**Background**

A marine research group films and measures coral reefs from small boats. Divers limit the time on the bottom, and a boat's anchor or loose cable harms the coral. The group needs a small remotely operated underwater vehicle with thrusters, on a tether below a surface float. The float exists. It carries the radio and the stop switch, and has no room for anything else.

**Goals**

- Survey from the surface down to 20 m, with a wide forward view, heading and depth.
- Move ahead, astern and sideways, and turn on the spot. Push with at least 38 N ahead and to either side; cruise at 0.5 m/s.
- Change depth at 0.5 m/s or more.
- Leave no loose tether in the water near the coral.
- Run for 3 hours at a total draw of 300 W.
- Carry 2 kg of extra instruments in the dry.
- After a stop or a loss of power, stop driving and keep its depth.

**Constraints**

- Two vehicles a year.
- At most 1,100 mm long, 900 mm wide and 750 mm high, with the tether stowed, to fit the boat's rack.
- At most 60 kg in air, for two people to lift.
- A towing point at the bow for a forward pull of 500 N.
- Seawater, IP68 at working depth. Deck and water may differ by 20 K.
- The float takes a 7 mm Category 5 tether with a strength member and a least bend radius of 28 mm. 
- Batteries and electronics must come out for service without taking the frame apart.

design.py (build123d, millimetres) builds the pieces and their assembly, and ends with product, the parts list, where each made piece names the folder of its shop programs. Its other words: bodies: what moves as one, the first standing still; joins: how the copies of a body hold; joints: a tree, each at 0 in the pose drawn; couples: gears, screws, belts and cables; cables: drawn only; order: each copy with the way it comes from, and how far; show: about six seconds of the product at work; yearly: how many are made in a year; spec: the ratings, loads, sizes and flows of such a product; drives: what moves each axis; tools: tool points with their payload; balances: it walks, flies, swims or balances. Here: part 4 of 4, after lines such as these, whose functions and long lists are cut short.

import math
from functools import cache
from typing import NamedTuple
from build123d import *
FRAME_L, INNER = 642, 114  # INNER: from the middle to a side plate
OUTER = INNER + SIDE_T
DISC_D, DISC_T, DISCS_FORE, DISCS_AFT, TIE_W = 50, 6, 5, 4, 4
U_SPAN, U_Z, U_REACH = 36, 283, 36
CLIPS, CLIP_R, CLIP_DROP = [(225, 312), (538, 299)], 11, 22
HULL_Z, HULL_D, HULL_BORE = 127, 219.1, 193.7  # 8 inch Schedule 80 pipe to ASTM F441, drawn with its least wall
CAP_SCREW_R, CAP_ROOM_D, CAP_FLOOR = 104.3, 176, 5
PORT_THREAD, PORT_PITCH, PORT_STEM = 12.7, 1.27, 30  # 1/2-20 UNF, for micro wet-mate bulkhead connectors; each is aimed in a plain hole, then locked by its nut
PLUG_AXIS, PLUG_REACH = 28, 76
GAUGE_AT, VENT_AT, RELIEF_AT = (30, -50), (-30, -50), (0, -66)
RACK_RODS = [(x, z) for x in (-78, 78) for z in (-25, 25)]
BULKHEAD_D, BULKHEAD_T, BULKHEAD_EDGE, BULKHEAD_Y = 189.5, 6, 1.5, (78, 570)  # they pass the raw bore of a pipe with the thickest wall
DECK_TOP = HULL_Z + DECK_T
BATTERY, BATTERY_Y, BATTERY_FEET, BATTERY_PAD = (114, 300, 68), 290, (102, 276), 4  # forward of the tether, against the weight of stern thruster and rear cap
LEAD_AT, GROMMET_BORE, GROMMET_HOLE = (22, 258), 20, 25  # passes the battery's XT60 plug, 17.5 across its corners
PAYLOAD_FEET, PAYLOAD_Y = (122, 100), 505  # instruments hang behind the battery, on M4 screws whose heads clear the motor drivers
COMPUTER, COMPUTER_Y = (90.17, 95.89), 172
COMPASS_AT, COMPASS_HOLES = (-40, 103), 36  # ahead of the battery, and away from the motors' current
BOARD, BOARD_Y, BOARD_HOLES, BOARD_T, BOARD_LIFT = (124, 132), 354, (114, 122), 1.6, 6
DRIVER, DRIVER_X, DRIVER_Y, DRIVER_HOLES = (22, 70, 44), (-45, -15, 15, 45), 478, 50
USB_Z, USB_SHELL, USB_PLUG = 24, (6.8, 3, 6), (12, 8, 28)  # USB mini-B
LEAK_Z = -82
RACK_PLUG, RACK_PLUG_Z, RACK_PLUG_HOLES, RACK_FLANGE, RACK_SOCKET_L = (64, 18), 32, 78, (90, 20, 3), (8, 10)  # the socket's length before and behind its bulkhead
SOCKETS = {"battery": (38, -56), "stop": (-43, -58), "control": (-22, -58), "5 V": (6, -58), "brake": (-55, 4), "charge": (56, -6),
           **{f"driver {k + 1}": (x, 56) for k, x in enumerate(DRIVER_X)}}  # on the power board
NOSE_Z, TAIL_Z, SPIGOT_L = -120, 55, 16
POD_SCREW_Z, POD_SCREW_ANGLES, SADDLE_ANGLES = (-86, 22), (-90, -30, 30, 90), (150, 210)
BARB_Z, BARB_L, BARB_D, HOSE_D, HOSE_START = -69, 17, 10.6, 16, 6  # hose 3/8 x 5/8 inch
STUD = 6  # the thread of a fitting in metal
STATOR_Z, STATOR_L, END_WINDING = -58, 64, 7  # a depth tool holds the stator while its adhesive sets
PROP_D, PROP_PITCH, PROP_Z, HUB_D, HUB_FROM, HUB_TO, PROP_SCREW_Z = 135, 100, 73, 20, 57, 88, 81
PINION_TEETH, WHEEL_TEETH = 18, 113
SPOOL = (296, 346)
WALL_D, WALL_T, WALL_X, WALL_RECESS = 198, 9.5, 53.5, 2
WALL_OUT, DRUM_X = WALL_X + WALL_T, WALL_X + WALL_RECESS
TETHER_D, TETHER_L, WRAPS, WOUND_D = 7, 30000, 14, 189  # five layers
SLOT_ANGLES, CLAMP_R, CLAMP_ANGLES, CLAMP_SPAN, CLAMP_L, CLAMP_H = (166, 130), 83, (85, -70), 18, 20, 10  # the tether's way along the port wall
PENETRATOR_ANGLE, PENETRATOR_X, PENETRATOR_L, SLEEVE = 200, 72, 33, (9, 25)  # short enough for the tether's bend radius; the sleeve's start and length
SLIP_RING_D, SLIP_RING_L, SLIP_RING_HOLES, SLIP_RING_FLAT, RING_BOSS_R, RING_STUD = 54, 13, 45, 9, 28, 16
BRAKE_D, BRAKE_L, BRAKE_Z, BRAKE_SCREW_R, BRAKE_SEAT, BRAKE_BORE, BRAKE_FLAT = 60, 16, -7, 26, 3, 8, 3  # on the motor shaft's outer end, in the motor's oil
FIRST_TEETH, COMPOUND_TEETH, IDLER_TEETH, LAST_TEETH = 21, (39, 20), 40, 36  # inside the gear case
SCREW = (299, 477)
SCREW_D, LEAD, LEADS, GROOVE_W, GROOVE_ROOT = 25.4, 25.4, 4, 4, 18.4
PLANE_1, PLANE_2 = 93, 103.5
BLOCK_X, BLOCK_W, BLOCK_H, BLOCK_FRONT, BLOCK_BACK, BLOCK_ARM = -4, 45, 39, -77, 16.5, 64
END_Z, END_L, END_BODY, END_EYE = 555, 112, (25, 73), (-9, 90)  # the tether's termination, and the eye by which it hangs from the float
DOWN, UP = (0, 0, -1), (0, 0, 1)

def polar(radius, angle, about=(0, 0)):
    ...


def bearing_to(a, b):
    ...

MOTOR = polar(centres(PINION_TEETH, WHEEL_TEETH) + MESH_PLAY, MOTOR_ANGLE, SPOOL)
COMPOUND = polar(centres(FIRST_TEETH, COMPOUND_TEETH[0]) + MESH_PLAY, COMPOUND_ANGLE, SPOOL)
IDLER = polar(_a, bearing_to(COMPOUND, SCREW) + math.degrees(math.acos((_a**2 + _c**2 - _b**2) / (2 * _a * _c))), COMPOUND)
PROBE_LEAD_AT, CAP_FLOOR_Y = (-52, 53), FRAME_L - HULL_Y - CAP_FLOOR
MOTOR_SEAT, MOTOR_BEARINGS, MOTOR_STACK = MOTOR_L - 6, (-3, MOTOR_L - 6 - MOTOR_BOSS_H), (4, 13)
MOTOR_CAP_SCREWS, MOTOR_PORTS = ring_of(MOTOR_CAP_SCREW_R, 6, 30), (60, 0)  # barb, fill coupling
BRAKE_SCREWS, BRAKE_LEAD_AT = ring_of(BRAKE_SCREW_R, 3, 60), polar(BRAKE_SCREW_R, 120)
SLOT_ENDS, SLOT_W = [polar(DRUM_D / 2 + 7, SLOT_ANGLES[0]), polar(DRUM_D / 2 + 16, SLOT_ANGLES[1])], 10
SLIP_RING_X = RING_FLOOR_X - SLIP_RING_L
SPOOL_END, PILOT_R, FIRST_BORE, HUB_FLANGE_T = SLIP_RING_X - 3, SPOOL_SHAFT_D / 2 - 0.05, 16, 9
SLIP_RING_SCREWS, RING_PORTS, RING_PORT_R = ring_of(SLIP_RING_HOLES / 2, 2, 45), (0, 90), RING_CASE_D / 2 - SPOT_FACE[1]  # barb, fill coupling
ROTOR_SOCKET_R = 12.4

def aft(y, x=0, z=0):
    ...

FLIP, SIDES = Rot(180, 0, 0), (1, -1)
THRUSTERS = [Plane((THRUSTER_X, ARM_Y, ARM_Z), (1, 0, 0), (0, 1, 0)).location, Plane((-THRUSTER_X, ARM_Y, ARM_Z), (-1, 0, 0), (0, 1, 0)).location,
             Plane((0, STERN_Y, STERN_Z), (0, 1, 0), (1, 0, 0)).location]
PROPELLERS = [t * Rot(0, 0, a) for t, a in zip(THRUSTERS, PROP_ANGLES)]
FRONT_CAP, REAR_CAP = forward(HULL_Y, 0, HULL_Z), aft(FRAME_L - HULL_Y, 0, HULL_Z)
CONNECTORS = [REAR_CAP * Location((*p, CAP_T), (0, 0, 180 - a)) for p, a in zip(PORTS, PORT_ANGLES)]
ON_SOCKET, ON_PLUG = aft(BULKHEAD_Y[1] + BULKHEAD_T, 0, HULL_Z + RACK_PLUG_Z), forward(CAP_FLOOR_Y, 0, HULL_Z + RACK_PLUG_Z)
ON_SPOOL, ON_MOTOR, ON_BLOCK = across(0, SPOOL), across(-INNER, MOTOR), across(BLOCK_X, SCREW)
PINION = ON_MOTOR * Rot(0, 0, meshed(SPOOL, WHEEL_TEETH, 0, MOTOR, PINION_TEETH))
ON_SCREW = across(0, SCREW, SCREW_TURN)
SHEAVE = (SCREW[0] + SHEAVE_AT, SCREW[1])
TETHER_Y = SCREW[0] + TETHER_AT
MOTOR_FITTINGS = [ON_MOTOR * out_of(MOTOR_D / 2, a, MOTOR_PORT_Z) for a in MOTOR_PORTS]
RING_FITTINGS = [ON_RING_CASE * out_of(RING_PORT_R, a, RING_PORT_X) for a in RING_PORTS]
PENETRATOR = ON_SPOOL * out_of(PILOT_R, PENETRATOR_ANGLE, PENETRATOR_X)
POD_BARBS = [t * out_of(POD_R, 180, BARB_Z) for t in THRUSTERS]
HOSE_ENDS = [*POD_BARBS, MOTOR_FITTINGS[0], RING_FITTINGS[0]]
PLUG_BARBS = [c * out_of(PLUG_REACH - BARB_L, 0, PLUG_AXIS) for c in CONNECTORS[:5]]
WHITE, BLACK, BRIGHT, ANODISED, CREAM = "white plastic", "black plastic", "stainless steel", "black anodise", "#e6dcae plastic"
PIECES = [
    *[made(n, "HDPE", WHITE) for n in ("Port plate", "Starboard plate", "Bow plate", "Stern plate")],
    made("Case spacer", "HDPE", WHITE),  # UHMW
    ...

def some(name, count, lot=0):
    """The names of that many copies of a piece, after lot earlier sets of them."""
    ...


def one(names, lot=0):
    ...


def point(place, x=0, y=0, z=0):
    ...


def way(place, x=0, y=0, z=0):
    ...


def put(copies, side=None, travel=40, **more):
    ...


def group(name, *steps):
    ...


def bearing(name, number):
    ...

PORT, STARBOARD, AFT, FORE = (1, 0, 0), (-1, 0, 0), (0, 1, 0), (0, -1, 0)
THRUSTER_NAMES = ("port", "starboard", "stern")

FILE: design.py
def thruster_steps(k):
    """One thruster with its mount and duct, built aside."""
    t, n, name = THRUSTERS[k], k + 1, THRUSTER_NAMES[k]
    tail, nose, inboard = way(t, z=1), way(t, z=-1), way(t, x=-1)
    outward = lambda place, angle: way(place, *polar(1, angle))
    ring_screws = lambda end: [put(c, outward(t, a), 12) for c, a in zip(some("Pod screw", 4, 2 * k + end), POD_SCREW_ANGLES)]
    return [
        group(f"{name} mount", put(f"Mount flange-{n}"), put(f"Strut-{n}", way(t, x=1)), put(f"Saddle-{n}", way(t, x=1))),
        group(f"{name} rotor", put(f"Propeller shaft-{n}"), put(f"Thruster rotor-{n}", nose, 90), put(bearing("Pod bearing", 2 * n - 1), nose, 12),
              put(bearing("Pod bearing", 2 * n), tail, 95)),
        group(f"{name} tail", put(f"Tail cap-{n}"), put(f"Shaft seal-{n}", nose, 50), put(f"Seal retaining ring-{n}", nose, 50),
              put(f"Pod O-ring-{2 * n}", nose, 12)),
        group(f"{name} nose", put(f"Nose cap-{n}"), put(f"Wave washer-{n}", tail, 12), put(f"Pod O-ring-{2 * n - 1}", tail, 12),
              put(f"Fill coupling-{n}", nose, 12)),
        group(f"{name} thruster", put(f"Pod tube-{n}"), put(f"Pod barb-{n}", inboard, 10), put(f"Thruster stator-{n}", tail, 100),
              put(f"@{name} tail", tail, 25), *ring_screws(1), put(f"@{name} rotor", nose, 210), put(f"@{name} nose", nose, 25), *ring_screws(0),
              put(f"Propeller-{n}", tail, 70), put(f"Propeller screw-{n}", outward(PROPELLERS[k], 180), 10), put(f"Anode-{n}", tail, 15),
              put(f"@{name} mount", inboard, 40), *[put(c, outward(t, a), 16) for c, a in zip(some("Saddle screw", 4, k), SADDLE_ANGLES * 2)],
              put(f"Duct-{n}", tail, 90), put(some("Duct screw", 6, k), inboard, 16)),
    ]


def arm_steps(k):
    """A side thruster goes on its arm, the breakaway plate on the frame, and the arm on four bolts that are driven from inside."""
    name, out, inboard = THRUSTER_NAMES[k], (SIDES[k], 0, 0), (-SIDES[k], 0, 0)
    return [
        group(f"{name} arm", put(f"Arm tube-{k + 1}"), put(f"Arm flange-{2 * k + 1}", inboard, 10), put(f"Arm flange-{2 * k + 2}", out, 10)),
        group(f"{name} outrigger", put(f"@{name} thruster"), put(f"@{name} arm", inboard, 20), put(some("Mount washer", 4, k), inboard, 10),
              put(some("Mount screw", 4, k), inboard, 16)),
        put(some("Hose clip", 2, k), out, 10), put(some("Clip screw", 2, k), out, 20), put(f"Breakaway plate-{k + 1}", out, 10),
        put(some("Breakaway screw", 4, k), out, 20), put(some("Arm bolt", 4, k), inboard, 40), put(f"@{name} outrigger", out, 30),
        put(some("Arm nut", 4, k), out, 12),
    ]


ORDER = [
    *[step for k in range(3) for step in thruster_steps(k)],
    *[group(f"{name} lid", put(f"Slip ring lid-{k + 1}"), put(f"Lid O-ring-{k + 1}", PORT, 10)) for k, name in enumerate(("slip ring", "brake"))],
    group("winch rotor", put("Motor shaft-1"), put("Winch rotor-1", STARBOARD, 45), put(bearing("Motor bearing", 1), STARBOARD, 30),
          put(bearing("Motor bearing", 2), PORT, 30)),
    group("motor cap", put("Motor cap-1"), put("Shaft seal-4", STARBOARD, 15), put("Seal retaining ring-4", STARBOARD, 15), put("Motor O-ring-1", STARBOARD, 10)),
    group("winch motor", put("Motor housing-1"), put("Motor wave washer-1", PORT, 45), put("Winch stator-1", PORT, 35), put("@winch rotor", PORT, 60),
          put("@motor cap", PORT, 30), put(some("Motor cap screw", 6), PORT, 15),
          put(one("Brake body, Brake disc"), STARBOARD, 40), put(some("Brake screw", 3), STARBOARD, 45), put("@brake lid", STARBOARD, 20),
          put("Lid retaining ring-2", STARBOARD, 20),
          put("Pinion key-1", way(PINION, x=1), 5), put("Pinion-1", PORT, 15), put("Pinion washer-1", PORT, 5), put("Pinion screw-1", PORT, 12),
          put("Hose barb-1", way(MOTOR_FITTINGS[0], z=1), 10), put("Fill coupling-4", way(MOTOR_FITTINGS[1], z=1), 10)),
    group("slip ring housing", put("Slip ring housing-1"), put("Spool seal-1", STARBOARD, 60), put("Bearing retaining ring-2", STARBOARD, 60),
          put("Housing barb-1", way(RING_FITTINGS[0], z=1), 20), put("Housing coupling-1", way(RING_FITTINGS[1], z=1), 20)),
    group("spool", put("Spool shaft-1"), put("Starboard wall-1", STARBOARD, 55), put(some("Hub screw", 4, 1), STARBOARD, 20), put("Drum-1", PORT, 180),
          put(some("Drum screw", 6, 1), STARBOARD, 25),
          put("Port wall-1", PORT, 70), put(some("Hub screw", 4) + some("Drum screw", 6), PORT, 25), put("Spool gear-1", STARBOARD, 45),
          put(some("Gear screw", 12), STARBOARD, 25),
          put("Penetrator-1", way(PENETRATOR, z=1), 10), put("Tether sleeve-1", way(PENETRATOR, z=1), 40), put("Hose tie-11", way(PENETRATOR, z=1), 15),
          put("Tether-1", in_place="wound"), put(some("Tether clamp", 2), PORT, 10),
          put(some("Clamp screw", 4), PORT, 22),
          put("First gear-1", PORT, 35), put("Gear set screw-1", AFT, 10)),
    group("starboard side", put("Starboard plate-1"), put("Screw bush-2", PORT, 15), put("Rod grip-2", PORT, 25), put("@winch motor", PORT, 45),
          put(some("Motor screw", 4), STARBOARD, 30),
          put("@slip ring housing", PORT, 15), put(some("Housing screw", 4), STARBOARD, 35), put(some("Cross bar", 3), PORT, 10),
          put(some("Bar screw", 3, 1), STARBOARD, 40)),
    group("compound gear", put("Compound hub-1"), put("Gear shaft-1", PORT, 35), put("Second gear-1", STARBOARD, 25), put("Third gear-1", PORT, 25)),
    group("idler gear", put("Idler hub-1"), put("Gear shaft-2", PORT, 35), put("Idler gear-1", PORT, 25)),
    group("port plate", put("Port plate-1"), put(["Screw bush-1", "Screw bush-3", "Rod grip-1", *some("Gear bush", 2, 1)], STARBOARD, 25)),
    group("guide block", put("Guide block-1"), put("Guide bush-1", PORT, 20), put("Guide bush-2", STARBOARD, 20),
          put([*some("Block screw", 2), "Grease nipple-1"], UP, 35), put("Sheave-1", AFT, 55), put("Sheave axle-1", STARBOARD, 50)),
    group("port side", put("Case wall-1"), put(some("Gear bush", 2) + some("Case dowel", 2), PORT, 15), put("Reversing screw-1", STARBOARD, 50), put("Screw gear-1", PORT, 35),
          put("Gear set screw-2", way(ON_SCREW, x=1), 12),
          put("@compound gear", PORT, 45), put("@idler gear", PORT, 45), put("Case spacer-1", PORT, 35), put("@port plate", PORT, 30),
          put(some("Case bolt", 4), PORT, 55),
          put("@guide block", STARBOARD, 150), put("Follower-1", FORE, 80)),
    group("port rod", put("Ballast rod-1"), *[put(f"Trim disc-{k}", FORE, 55) for k in range(DISCS_FORE, 0, -1)],
          *[put(f"Trim disc-{DISCS_FORE + k}", AFT, 55) for k in range(DISCS_AFT, 0, -1)]),
    group("fore foam", put("Bow foam-1"), put("Fore foam-1", AFT, 10)),
    group("aft foam", put("Aft foam-1"), put("Stern foam-1", AFT, 10)),
    group("deck", put("Deck-1"), put(some("Standoff", 4), DOWN, 12), put("Grommet-1", UP, 10),
          put(["Computer-1", "Compass-1", *some("Motor driver", 4)], UP, 10), put(some("Deck screw", 14), DOWN, 12),
          put("Battery-1", DOWN, 25), put(some("Battery screw", 4), UP, 15), put("Power board-1", UP, 10), put(some("Board screw", 4), UP, 12)),
    group("camera", put("Front bulkhead-1"), put("Camera-1", FORE, 10), put(some("Camera screw", 4), AFT, 15), put("Lens-1", FORE, 10),
          put("Camera plug-1", AFT, 15),
          put(some("Trim bar", 2), AFT, 10), put(some("Trim screw", 2), FORE, 20)),
    group("rear bulkhead", put("Rear bulkhead-1"), put("Leak probe-1", AFT, 10), put("Probe screw-1", FORE, 15), put("Rack socket-1", AFT, 20),
          put(some("Socket screw", 2), AFT, 20), put(some("Socket nut", 2), FORE, 10)),
    group("rack", put("Front cap-1"), put("Hull O-ring-1", AFT, 15), put(some("Rack rod", 4), AFT, 15), put(some("Short spacer", 4), AFT, 580),
          put("@camera", AFT, 620), put(some("Long spacer", 4), AFT, 510),
          put("@deck", AFT, 510), put("@rear bulkhead", AFT, 20), put(some("Rack nut", 4) + some("Trim screw", 2, 1), AFT, 20)),
    group("rear cap", put("Rear cap-1"), put("Hull O-ring-2", FORE, 15), put("Key pin-1", FORE, 15),
          put([*some("Bulkhead connector", 6), *one("Depth sensor, Vent plug, Relief valve, Anode stud")], AFT, 35), put(some("Connector nut", 6), FORE, 25),
          put("Anode-4", AFT, 15), put("Rack plug-1", FORE, 10), put(some("Plug screw", 2), FORE, 60)),
    put("Bow plate-1"), put("U-bolt-1", FORE, 40), put(some("U-bolt washer", 2), AFT, 15), put(some("U-bolt nut", 2), AFT, 15), put("Hull tube-1", AFT, 20),
    put(some("Rail", 2), AFT, 30),
    put("@port rod", AFT, 30), put("Ballast rod-2", AFT, 30), put(some("Feeler", 2), FORE, 30), put("Stern plate-1", AFT, 30),
    *[put(some("Rail screw", 2, k) + some("Hull screw", 2, k), side, 35) for k, side in enumerate((PORT, STARBOARD))],
    put(some("Cable tie", 4), in_place="tied"), put("@rear cap", AFT, 110), put(some("Cap screw", 3, 1), AFT, 40),
    put([*some("Wet plug", 5), "Dummy plug-1"], AFT, 15),
    put("Stern spacer-1", AFT, 10), put("@stern thruster", AFT, 30), put(some("Stern screw", 4), FORE, 50),
    put("@starboard side", STARBOARD, 260), put(some("Frame screw", 4, 1), STARBOARD, 45), put("@spool", PORT, 230),
    put(bearing("Housing bearing", 1), STARBOARD, 65), put("Bearing retaining ring-1", STARBOARD, 60),
    put(one("Slip ring brushes, Slip ring rotor"), STARBOARD, 55), put(some("Slip ring screw", 2), STARBOARD, 60), put("Rotor retaining ring-1", STARBOARD, 40),
    put("@slip ring lid", STARBOARD, 30), put("Lid retaining ring-1", STARBOARD, 20),
    put("@port side", PORT, 270), put(some("Frame screw", 4) + some("Bar screw", 3), PORT, 45), put("Guide rod-1", STARBOARD, 300),
    *arm_steps(0), *arm_steps(1),
    put("@fore foam", UP, 320), put("@aft foam", UP, 320), put(some("Foam screw", 2), PORT, 50), put(some("Foam screw", 2, 1), STARBOARD, 50),
    put("@rack", FORE, 600), put(some("Cap screw", 3), FORE, 40), put("Dome O-ring-1", FORE, 30), put("Dome-1", FORE, 30), put(some("Dome screw", 6), FORE, 25),
    *[put(c, way(barb, z=1), 12) for c, barb in zip(some("Hose tie", 10), HOSE_ENDS + PLUG_BARBS)], put("Termination-1", UP, 20),
]

JOINS = [
    *[[*one(pair, k), how] for k in range(3) for pair, how in (
        ("Pod barb, Pod tube", "weld"), ("Strut, Mount flange", "weld"), ("Strut, Saddle", "weld"),  # TIG
        ("Thruster stator, Pod tube", "glue"), ("Thruster rotor, Propeller shaft", "glue"), ("Shaft seal, Tail cap", "press"),
        ("Seal retaining ring, Tail cap", "snap"))],
    *[[f"Pod bearing inner-{k + 1}", f"Propeller shaft-{k // 2 + 1}", "press"] for k in range(6)],
    *[[f"Arm flange-{k + 1}", f"Arm tube-{k // 2 + 1}", "weld"] for k in range(4)],  # TIG
    *[[*one(pair), how] for pair, how in (
        ("Winch stator, Motor housing", "glue"), ("Winch rotor, Motor shaft", "glue"), ("Spool seal, Slip ring housing", "press"),
        ("Housing bearing inner, Spool shaft", "press"), ("Bearing retaining ring, Slip ring housing", "snap"), ("Rotor retaining ring, Spool shaft", "snap"),
        ("Lid retaining ring, Slip ring housing", "snap"), ("Tether, Drum", "linked"), ("Tether sleeve, Penetrator", "press"),
        ("Key pin, Rear cap", "press"), ("Camera plug, Camera", "press"),
        ("Second gear, Compound hub", "glue"), ("Third gear, Compound hub", "glue"), ("Idler gear, Idler hub", "glue"), ("Gear shaft, Compound hub", "press"),
        ("Screw bush, Port plate", "press"), ("Bow foam, Fore foam", "glue"), ("Aft foam, Stern foam", "glue"))],
    ["Gear shaft-2", "Idler hub-1", "press"], ["Screw bush-2", "Starboard plate-1", "press"], ["Shaft seal-4", "Motor cap-1", "press"],
    ["Screw bush-3", "Port plate-1", "press"], ["Lid retaining ring-2", "Motor housing-1", "snap"], ["Hose tie-11", "Tether sleeve-1", "clamp"],
    ["Seal retaining ring-4", "Motor cap-1", "snap"], ["Bearing retaining ring-2", "Slip ring housing-1", "snap"],
    *[[c, "Motor shaft-1", "press"] for c in some("Motor bearing inner", 2)],
    *[[c, "Case wall-1", "press"] for c in some("Gear bush", 2) + some("Case dowel", 2)], *[[c, "Port plate-1", "press"] for c in some("Gear bush", 2, 1)],
    *[[c, "Guide block-1", "clamp"] for c in some("Guide bush", 2)], *[[c, "Guide rod-1", "clamp"] for c in some("Rod grip", 2)],
    *[[f"Cable tie-{k + 1}", f"Ballast rod-{k // 2 + 1}", "clamp"] for k in range(4)],
    *[[c, "Deck-1", "press"] for c in some("Standoff", 4)],  # self-clinching
    *[[*pair, "press"] for pair in zip(some("Wet plug", 5) + ["Dummy plug-1"], some("Bulkhead connector", 6))],  # the rubber grips, and its locking sleeve is screwed home
]

BODIES = {
    "frame": ["Hull tube-1"],
    **{f"{name} propeller": one("Propeller shaft, Thruster rotor, Propeller, Propeller screw, Anode", k) + some("Pod bearing inner", 2, k)
       for k, name in enumerate(THRUSTER_NAMES)},
    "spool": [*one("Spool shaft, Drum, Port wall, Starboard wall, Spool gear, Tether, First gear, Gear set screw, Housing bearing inner, Slip ring rotor"),
              *one("Rotor retaining ring, Penetrator, Tether sleeve"), "Hose tie-11",
              *some("Drum screw", 12), *some("Hub screw", 8), *some("Gear screw", 12), *some("Tether clamp", 2), *some("Clamp screw", 4)],
    "winch rotor": one("Motor shaft, Winch rotor, Pinion, Pinion key, Pinion washer, Pinion screw, Brake disc") + some("Motor bearing inner", 2),
    "compound gear": one("Compound hub, Gear shaft, Second gear, Third gear"),
    "idler gear": ["Idler hub-1", "Gear shaft-2", "Idler gear-1"],
    "reversing screw": ["Reversing screw-1", "Screw gear-1", "Gear set screw-2"],
    "guide block": one("Guide block, Follower, Grease nipple, Sheave axle") + some("Guide bush", 2) + some("Block screw", 2),
    "sheave": ["Sheave-1"],
    "termination": ["Termination-1"],
}


def crosswise(name, spot, x=0, on="frame", **more):
    return {"name": name, "type": "hinge", "on": on, "moves": name, "at": [x, *spot], "axis": list(PORT), **more}


# In each return of the groove, 48.7 from the middle, the follower swivels to the other hand, and the block runs back while the screw turns on.
STROKE = 45
TOP_LAYER, SHEAVE_R = (WOUND_D - TETHER_D) / 2 + 1, SHEAVE[0] - TETHER_Y
# The vehicle hangs from the float, so the tether's end stands plumb above it, and its cord, which counts downward, pays out toward minus.
HOME, PAID_OUT = 45, TETHER_L - 3000  # hauled in gently, the termination seats on the sheave and zeroes the count of turns; paid out, six wraps stay on the drum
JOINTS = [
    *[{"name": f"{name} propeller", "type": "hinge", "on": "frame", "moves": f"{name} propeller", "at": point(t), "axis": way(t, z=1)}
      for name, t in zip(THRUSTER_NAMES, THRUSTERS)],
    crosswise("spool", SPOOL), crosswise("winch rotor", MOTOR, -INNER + 10), crosswise("compound gear", COMPOUND, PLANE_2),
    crosswise("idler gear", IDLER, PLANE_2), crosswise("reversing screw", SCREW),
    crosswise("guide block", SCREW, BLOCK_X, type="slide", range=[-STROKE - BLOCK_X, STROKE - BLOCK_X]),
    crosswise("sheave", SHEAVE, BLOCK_X, "guide block"),
    {"name": "tether", "type": "cord", "on": "guide block", "moves": "termination", "at": [BLOCK_X, TETHER_Y, SHEAVE[1]], "axis": list(DOWN),
     "range": [-PAID_OUT, HOME]},
]
COUPLES = [
    {"follows": "winch rotor", "drive": "spool", "ratio": -WHEEL_TEETH / PINION_TEETH, "between": ["Pinion-1", "Spool gear-1"]},
    {"follows": "compound gear", "drive": "spool", "ratio": -FIRST_TEETH / COMPOUND_TEETH[0], "between": ["Second gear-1", "First gear-1"]},
    {"follows": "idler gear", "drive": "compound gear", "ratio": -COMPOUND_TEETH[1] / IDLER_TEETH, "between": ["Idler gear-1", "Third gear-1"]},
    {"follows": "reversing screw", "drive": "idler gear", "ratio": -IDLER_TEETH / LAST_TEETH, "between": ["Screw gear-1", "Idler gear-1"]},
    {"follows": "guide block", "drive": "reversing screw", "ratio": -LEAD / 360, "between": ["Follower-1", "Reversing screw-1"]},
    {"follows": "tether", "drive": "spool", "ratio": -math.radians(TOP_LAYER), "drum": "Tether-1"},
    {"follows": "sheave", "drive": "spool", "ratio": -TOP_LAYER / SHEAVE_R, "between": ["Sheave-1", "Tether-1"], "cable": True},
]


def cable(d, finish, body, *stations, onto=()):
    """Stations are (point, direction); a bare point takes its direction from its neighbours. onto: where it runs on to another body."""
    points = [Vector(*(s[0] if len(s) == 2 else s)) for s in stations]
    ways = [Vector(*s[1]) if len(s) == 2 else (points[k + 1] - points[k]).normalized() + (points[k] - points[k - 1]).normalized()
            for k, s in enumerate(stations)]
    return {"d": d, "finish": finish, "through": [[body, [round(v, 2) for v in p], [round(v, 3) for v in w.normalized()]]
                                                  for p, w in zip(points, ways)] + list(onto)}


def leaving(place, z):
    return point(place, z=z), way(place, z=1)


def entering(place, z):
    return point(place, z=z), way(place, z=-1)


def onto_pins(k):
    """Through the plug's elbow to the connector's contacts."""
    bend = 11
    return [entering(PLUG_BARBS[k], BARB_L), (point(CONNECTORS[k], bend, 0, PLUG_AXIS), way(CONNECTORS[k], x=-1)),
            (point(CONNECTORS[k], z=PLUG_AXIS - bend), FORE)]


def from_socket(name):
    return (SOCKETS[name][0], BOARD_Y + SOCKETS[name][1], DECK_TOP + BOARD_LIFT + BOARD_T + 7), UP


def along_side(k):
    """A side thruster's hose, from its pod through both clips."""
    s, clip_x = SIDES[k], OUTER + CLIP_R
    return [(s * 248, 104, 266), (s * 200, 128, 279), (s * 161, 170, 302), ((s * clip_x, *CLIPS[0]), AFT), (s * 145, 320, 310), (s * 146, 430, 301),
            ((s * clip_x, *CLIPS[1]), AFT)]


def on_wall(radius, angle, x):
    return point(ON_SPOOL, *polar(radius, angle), x), way(ON_SPOOL, *polar(1, angle - 90))


def into_penetrator(angle):
    """On the tether's turn from the clamps' circle into the penetrator; the angle, about the turn's centre, counts from the penetrator's axis."""
    mouth = PILOT_R + PENETRATOR_L
    turn = (CLAMP_R**2 - mouth**2) / (2 * CLAMP_R)  # its radius along the tether's middle, 29; the tether must be laid 5 further out, to keep 28 on the inside
    centre = polar(turn, PENETRATOR_ANGLE + 90, polar(mouth, PENETRATOR_ANGLE))
    return (point(ON_SPOOL, *polar(turn, PENETRATOR_ANGLE + angle, centre), PENETRATOR_X),
            way(ON_SPOOL, *polar(1, PENETRATOR_ANGLE + angle - 90)))


def in_motor(radius, angle, z, heading):
    return point(ON_MOTOR, *polar(radius, angle), z), way(ON_MOTOR, *polar(1, heading))


HOSE, YELLOW, WIRE, RED, GREEN = "#b9b522 plastic", "#d9d93c plastic", "grey plastic", "red plastic", "green plastic"
TAKE_OFF = bearing_to(SPOOL, SHEAVE) - math.degrees(math.acos((TOP_LAYER + SHEAVE_R) / math.dist(SPOOL, SHEAVE)))  # where the tether leaves the spool
TAKE_WAY, ON_FACE = (0, *polar(1, TAKE_OFF + 90)), WALL_OUT + TETHER_D / 2
DRIVER_TOP, DRIVER_FORE, DRIVER_AFT = DECK_TOP + DRIVER[2], DRIVER_Y - DRIVER[1] / 2, DRIVER_Y + DRIVER[1] / 2
STACK_FORE, STACK_AFT = COMPUTER_Y - 47, COMPUTER_Y + 47
STACK_TOP, SOCKET_Y, SOCKET_Z = DECK_TOP + 39.6, BULKHEAD_Y[1] - RACK_SOCKET_L[0], HULL_Z + RACK_PLUG_Z
USB_END, USB_AT = BULKHEAD_Y[0] + USB_PLUG[2], HULL_Z + USB_Z
PLUG_ENTRIES = [(1, 599, -2), (1, 602, 4), (-1, 602, 4), (-1, 599, -2), (-1, 593, -5), (1, 593, -5)]  # of each wet connector's tail: side, y, height
HOSE_ROUTES = [  # port, starboard and stern thruster, winch motor, slip ring
    [*along_side(0), (151, 605, 277), (177, 642, 240), (187, 665, 193), (172, 674, 164)],
    [*along_side(1), (-151, 599, 276), (-168, 647, 221), (-204, 669, 162), (-201, 674, 119), (-175, 677, 93)],
    [(-63, 665, 296), (-42, 643, 333), (10, 650, 369), (82, 661, 350), (136, 661, 314), (159, 671, 267), (152, 675, 234)],
    [(-96, 400, 346), (-113, 417, 375), (-140, 449, 393), (-157, 508, 390), (-156, 585, 350), (-180, 660, 275), (-192, 679, 200), (-175, 679, 166)],
    [(-89, 356, 429), (-84, 385, 455), (-86, 430, 468), (-102, 490, 452), (-128, 565, 415), (-145, 645, 340), (-152, 675, 262), (-141, 677, 226)],
]
HOSE_PORTS = (0, 4, 1, 3, 2)
LEADS_INSIDE = [  # from each winding, or the brushes, to the barb of its hose
    *[[(point(t, -13, 0, STATOR_Z), way(t, z=-1)), leaving(barb, -1.4)] for t, barb in zip(THRUSTERS, POD_BARBS)],
    [(point(ON_MOTOR, *polar(24, MOTOR_PORTS[0] - 50), sum(MOTOR_STACK)), way(ON_MOTOR, *polar(1, MOTOR_PORTS[0] + 80), 0.5)),
     leaving(MOTOR_FITTINGS[0], -STUD)],
    [leaving(RING_FITTINGS[0], SLIP_RING_D / 2 - RING_PORT_R)],
]
BRAKE_LEAD = [*[(point(ON_MOTOR, *BRAKE_LEAD_AT, z), PORT) for z in (BRAKE_Z, sum(MOTOR_STACK))], in_motor(24, 103, 23.5, 0), leaving(MOTOR_FITTINGS[0], -STUD)]

# Supply rails, all on the power board:
#   battery, 29.6 V, 15 A fuse: from the protected lithium pack by the battery lead.
#   charge, 33.6 V, 3 A, 5 A fuse: from a charger on deck through the sixth wet connector, the charge lead and a blocking diode, so that the pins are dead in the sea.
#   motor rail, 29.6 V, 9.8 A rated and 17 A peak: behind two relays in series, which the float's switch (through tether, slip ring and stop lead) and the computer's watchdog hold in.
#     The first charges the drivers through 22 ohms, which the second bridges half a second later. The computer reads the rail and the loop, and so finds a welded contact.
#   brake, 29.6 V, 0.4 A, 1 A fuse: from the motor rail by a switched output and the brake lead. A stop, a blown fuse or a flat battery lets the springs hold the spool, with 68 N on the tether.
#   5 V, 3 A: from the step-down converter to the computer, which feeds camera, compass, depth sensor and leak probe through their leads.
#     The float's switch wakes it; the computer then keeps it on, through a stop too, until it has shut down.
# Motors, each with three phases and five Hall wires, from its driver (7.5 A fuse; limited to 4 A, the winch to 5 A) through the rack's connector, a wet connector and an oil-filled hose:
#   driver 1 starboard thruster, driver 2 winch, driver 3 stern thruster, driver 4 port thruster. The drivers share one RS-485 line from the computer.
# Ethernet and the stop loop run from the tether through the potted penetrator and the spool shaft, and on through the slip ring and its hose.
# Bonding: the rear cap's anode guards the front cap through a rack rod and the green leads, and motor housing and spool shaft through a core of their hoses' leads.
# The float, with radio and switch, plugs into the termination.
CABLES = [
    *[cable(HOSE_D, HOSE, "frame", leaving(barb, HOSE_START), leaving(barb, BARB_L), *route, entering(PLUG_BARBS[k], BARB_L), entering(PLUG_BARBS[k], HOSE_START))
      for barb, route, k in zip(HOSE_ENDS, HOSE_ROUTES, HOSE_PORTS)],
    *[cable(3.5, WIRE, "frame", *inside, leaving(barb, BARB_L), *route, *onto_pins(k))
      for inside, barb, route, k in zip(LEADS_INSIDE, HOSE_ENDS, HOSE_ROUTES, HOSE_PORTS)],
    cable(1.5, RED, "frame", *BRAKE_LEAD, leaving(HOSE_ENDS[3], BARB_L), *HOSE_ROUTES[3], *onto_pins(HOSE_PORTS[3])),
    cable(TETHER_D, YELLOW, "guide block", ((BLOCK_X, *polar(TOP_LAYER, TAKE_OFF, SPOOL)), TAKE_WAY),
          ((BLOCK_X, *polar(SHEAVE_R, TAKE_OFF + 180, SHEAVE)), TAKE_WAY), ((BLOCK_X, TETHER_Y, SHEAVE[1]), UP),
          onto=[["termination", [BLOCK_X, TETHER_Y, z], list(UP)] for z in (END_Z, END_Z + END_L)]),

    cable(TETHER_D, YELLOW, "spool", (point(ON_SPOOL, *SLOT_ENDS[0], WALL_X), way(ON_SPOOL, *polar(1, bearing_to(*SLOT_ENDS)), 0.3)),
          (point(ON_SPOOL, *SLOT_ENDS[1], ON_FACE), way(ON_SPOOL, *polar(1, bearing_to(*SLOT_ENDS)), 0.15)),
          *[on_wall(CLAMP_R, a, ON_FACE) for a in (CLAMP_ANGLES[0], 35, -20, CLAMP_ANGLES[1])], *[into_penetrator(a) for a in (33, -29)],
          entering(PENETRATOR, PENETRATOR_L), entering(PENETRATOR, 5)),
    cable(2, WIRE, "spool", entering(PENETRATOR, 5), entering(PENETRATOR, -STUD), ((PENETRATOR_X - 7, *SPOOL), STARBOARD), ((SPOOL_END, *SPOOL), STARBOARD),
          (point(ON_SPOOL, ROTOR_SOCKET_R / 2, 0, SPOOL_END - ROTOR_SOCKET_R / 2), AFT),
          *[(point(ON_SPOOL, ROTOR_SOCKET_R, 0, x), PORT) for x in (SPOOL_END, SLIP_RING_X + 4)]),
    cable(6, RED, "frame", ((*LEAD_AT, HULL_Z - BATTERY_PAD), UP), ((*LEAD_AT, DECK_TOP + 19), UP), ((30, 278, 170), (0.4, 1, 0)), (from_socket("battery")[0], DOWN)),
    *[cable(4, RED, "frame", from_socket(f"driver {k + 1}"), ((x, DRIVER_FORE, 164), AFT)) for k, x in enumerate(DRIVER_X)],
    *[cable(4, WIRE, "frame", (point(c, z=-PORT_STEM), FORE), ((side * RACK_PLUG[0] / 2, y, SOCKET_Z + z), (-side, 0, 0)))
      for c, (side, y, z) in zip(CONNECTORS, PLUG_ENTRIES)],
    *[cable(4, WIRE, "frame", ((x, DRIVER_AFT, 152), AFT), ((x / 2, SOCKET_Y, SOCKET_Z - 4), AFT)) for x in DRIVER_X],
    cable(4, "blue plastic", "frame", ((-24, SOCKET_Y, SOCKET_Z + 3), FORE), ((-63, 505, 168), FORE), ((-62, 290, 172), FORE), ((-24, STACK_AFT, 162), FORE)),
    cable(2.5, WIRE, "frame", ((-16, SOCKET_Y, SOCKET_Z + 4), FORE), ((-30, 515, 182), FORE), ((-46, 440, 182), FORE), ((SOCKETS["stop"][0], 325, 178), FORE),
          (from_socket("stop")[0], DOWN)),
    cable(2.5, RED, "frame", from_socket("brake"), ((-48, 400, 190), AFT), ((-26, 505, 192), AFT), ((-10, SOCKET_Y, SOCKET_Z + 4), AFT)),
    cable(3.5, RED, "frame", from_socket("charge"), ((62, 378, 170), AFT), ((63, 505, 168), AFT), ((22, SOCKET_Y, SOCKET_Z + 3), AFT)),
    *[cable(d, finish, "frame", from_socket(name), ((SOCKETS[name][0], 274, 166), FORE), ((x, STACK_AFT, 160), FORE))
      for name, d, finish, x in (("control", 2.5, WIRE, -10), ("5 V", 3.5, RED, 6))],
    cable(2.5, WIRE, "frame", ((14, STACK_AFT, 164), AFT), ((14, 280, 186), AFT), ((DRIVER_X[2], 440, 188), AFT), ((DRIVER_X[2], 458, DRIVER_TOP), DOWN)),
    *[cable(2.5, WIRE, "frame", ((a, y, DRIVER_TOP), UP), (((a + b) / 2, y, DRIVER_TOP + 13), PORT), ((b, y, DRIVER_TOP), DOWN))
      for a, b, y in zip(DRIVER_X, DRIVER_X[1:], (470, 482, 470))],
    cable(4, BLACK, "frame", ((0, USB_END, USB_AT), AFT), ((0, USB_END + 13, USB_AT + 13), UP), ((0, USB_END + 13, STACK_TOP + 10), UP),
          ((0, USB_END + 26, STACK_TOP + 23), AFT), ((0, USB_END + 39, STACK_TOP + 10), DOWN), ((0, USB_END + 39, STACK_TOP), DOWN)),
    cable(3, WIRE, "frame", ((COMPASS_AT[0] + COMPASS_HOLES / 2 + 5, COMPASS_AT[1], DECK_TOP + 10), PORT), ((0, STACK_FORE, DECK_TOP + 10), AFT)),
    cable(2.5, WIRE, "frame", (point(REAR_CAP, *GAUGE_AT, -CAP_FLOOR - 8), FORE), ((-15, 600, 110), UP), ((-10, 600, SOCKET_Z - RACK_PLUG[1] / 2), UP)),
    cable(2.5, WIRE, "frame", ((-4, SOCKET_Y, SOCKET_Z + 4), FORE), ((-4, 510, 192), FORE), ((-4, STACK_AFT, 192), FORE), ((-4, COMPUTER_Y + 26, STACK_TOP), DOWN)),
    cable(2.5, WIRE, "frame", (point(aft(BULKHEAD_Y[1] + BULKHEAD_T, 0, HULL_Z + LEAK_Z), 0, 6, 5), UP), ((-PROBE_LEAD_AT[0], 586, 165), UP),
          (point(aft(BULKHEAD_Y[1], 0, HULL_Z), *PROBE_LEAD_AT, BULKHEAD_T / 2), FORE), ((30, 480, 196), FORE), ((2, STACK_AFT, 196), FORE),
          ((2, COMPUTER_Y + 26, STACK_TOP), DOWN)),
    cable(1.5, GREEN, "frame", ((RACK_RODS[3][0], 579, HULL_Z + RACK_RODS[3][1] + 4.5), UP), ((64, 587, 179), (-1, 0, 0.4)),
          ((55, BULKHEAD_Y[1] + BULKHEAD_T, 182), FORE), ((55, 562, 182), FORE), ((42, 548, 174), (-1, 0, -0.6)), ((29, SOCKET_Y, SOCKET_Z + 6), AFT)),
    cable(1.5, GREEN, "frame", ((RACK_PLUG[0] / 2, 614, SOCKET_Z), PORT), (point(ON_PLUG, RACK_PLUG_HOLES / 2, 0, RACK_FLANGE[2] + 2.2), AFT)),
]

THRUST, WINCH_TORQUE = 38, 2.9  # N of each thruster, at 1100 rpm and 0.43 N m; N m at the spool, 32 N on the top layer

product = {
    "name": "Reef Explorer II survey vehicle",
    "yearly": 2,
    "pieces": {name: piece for entry in PIECES for name, piece in entry.items()},
    "bodies": BODIES,
    "joins": JOINS,
    "joints": JOINTS,
    "couples": COUPLES,
    "drives": [
        *[{"joint": f"{name} propeller", "by": one("Thruster stator, Thruster rotor", k), "rated": 0.43, "peak": 0.75, "speed": 6600}
          for k, name in enumerate(THRUSTER_NAMES)],
        {"joint": "spool", "by": ["Winch stator-1", "Winch rotor-1"], "rated": WINCH_TORQUE, "peak": 5.8, "speed": 900, "brake": True},
    ],
    "tools": [{"on": "Deck-1", "at": [0, PAYLOAD_Y, HULL_Z], "payload_kg": 2}],
    "balances": True,  # it swims
    "cables": CABLES,
    "order": ORDER,
    "show": [
        {"move": {"port propeller": 1080, "starboard propeller": 1080}, "seconds": 1.5},
        {"move": {"port propeller": 1800, "starboard propeller": 360, "stern propeller": 1080}, "seconds": 1.5},
        {"move": {"spool": 360}, "seconds": 2},
        {"move": {"spool": 0, "port propeller": 2880, "starboard propeller": 1440}, "seconds": 2},
    ],
    "spec": {
        "grams": 51000,  # an estimate, from the seawater that it displaces
        "volts": 29.6, "watts": 300, "ip": 68, "run_hours": 3,
        "loads": [{"on": "Propeller-1", "newtons": THRUST, "way": list(FORE), "at": point(THRUSTERS[0], z=PROP_Z)},
                  {"on": "U-bolt-1", "newtons": 500, "way": list(FORE), "at": [0, -U_REACH, U_Z]}],
        "flows": [{"of": "oil", "bar": 0.2, "in": point(THRUSTERS[0], z=NOSE_Z + 8), "out": point(POD_BARBS[0], z=2), "bore": 2}],  # filling a thruster
    },
}
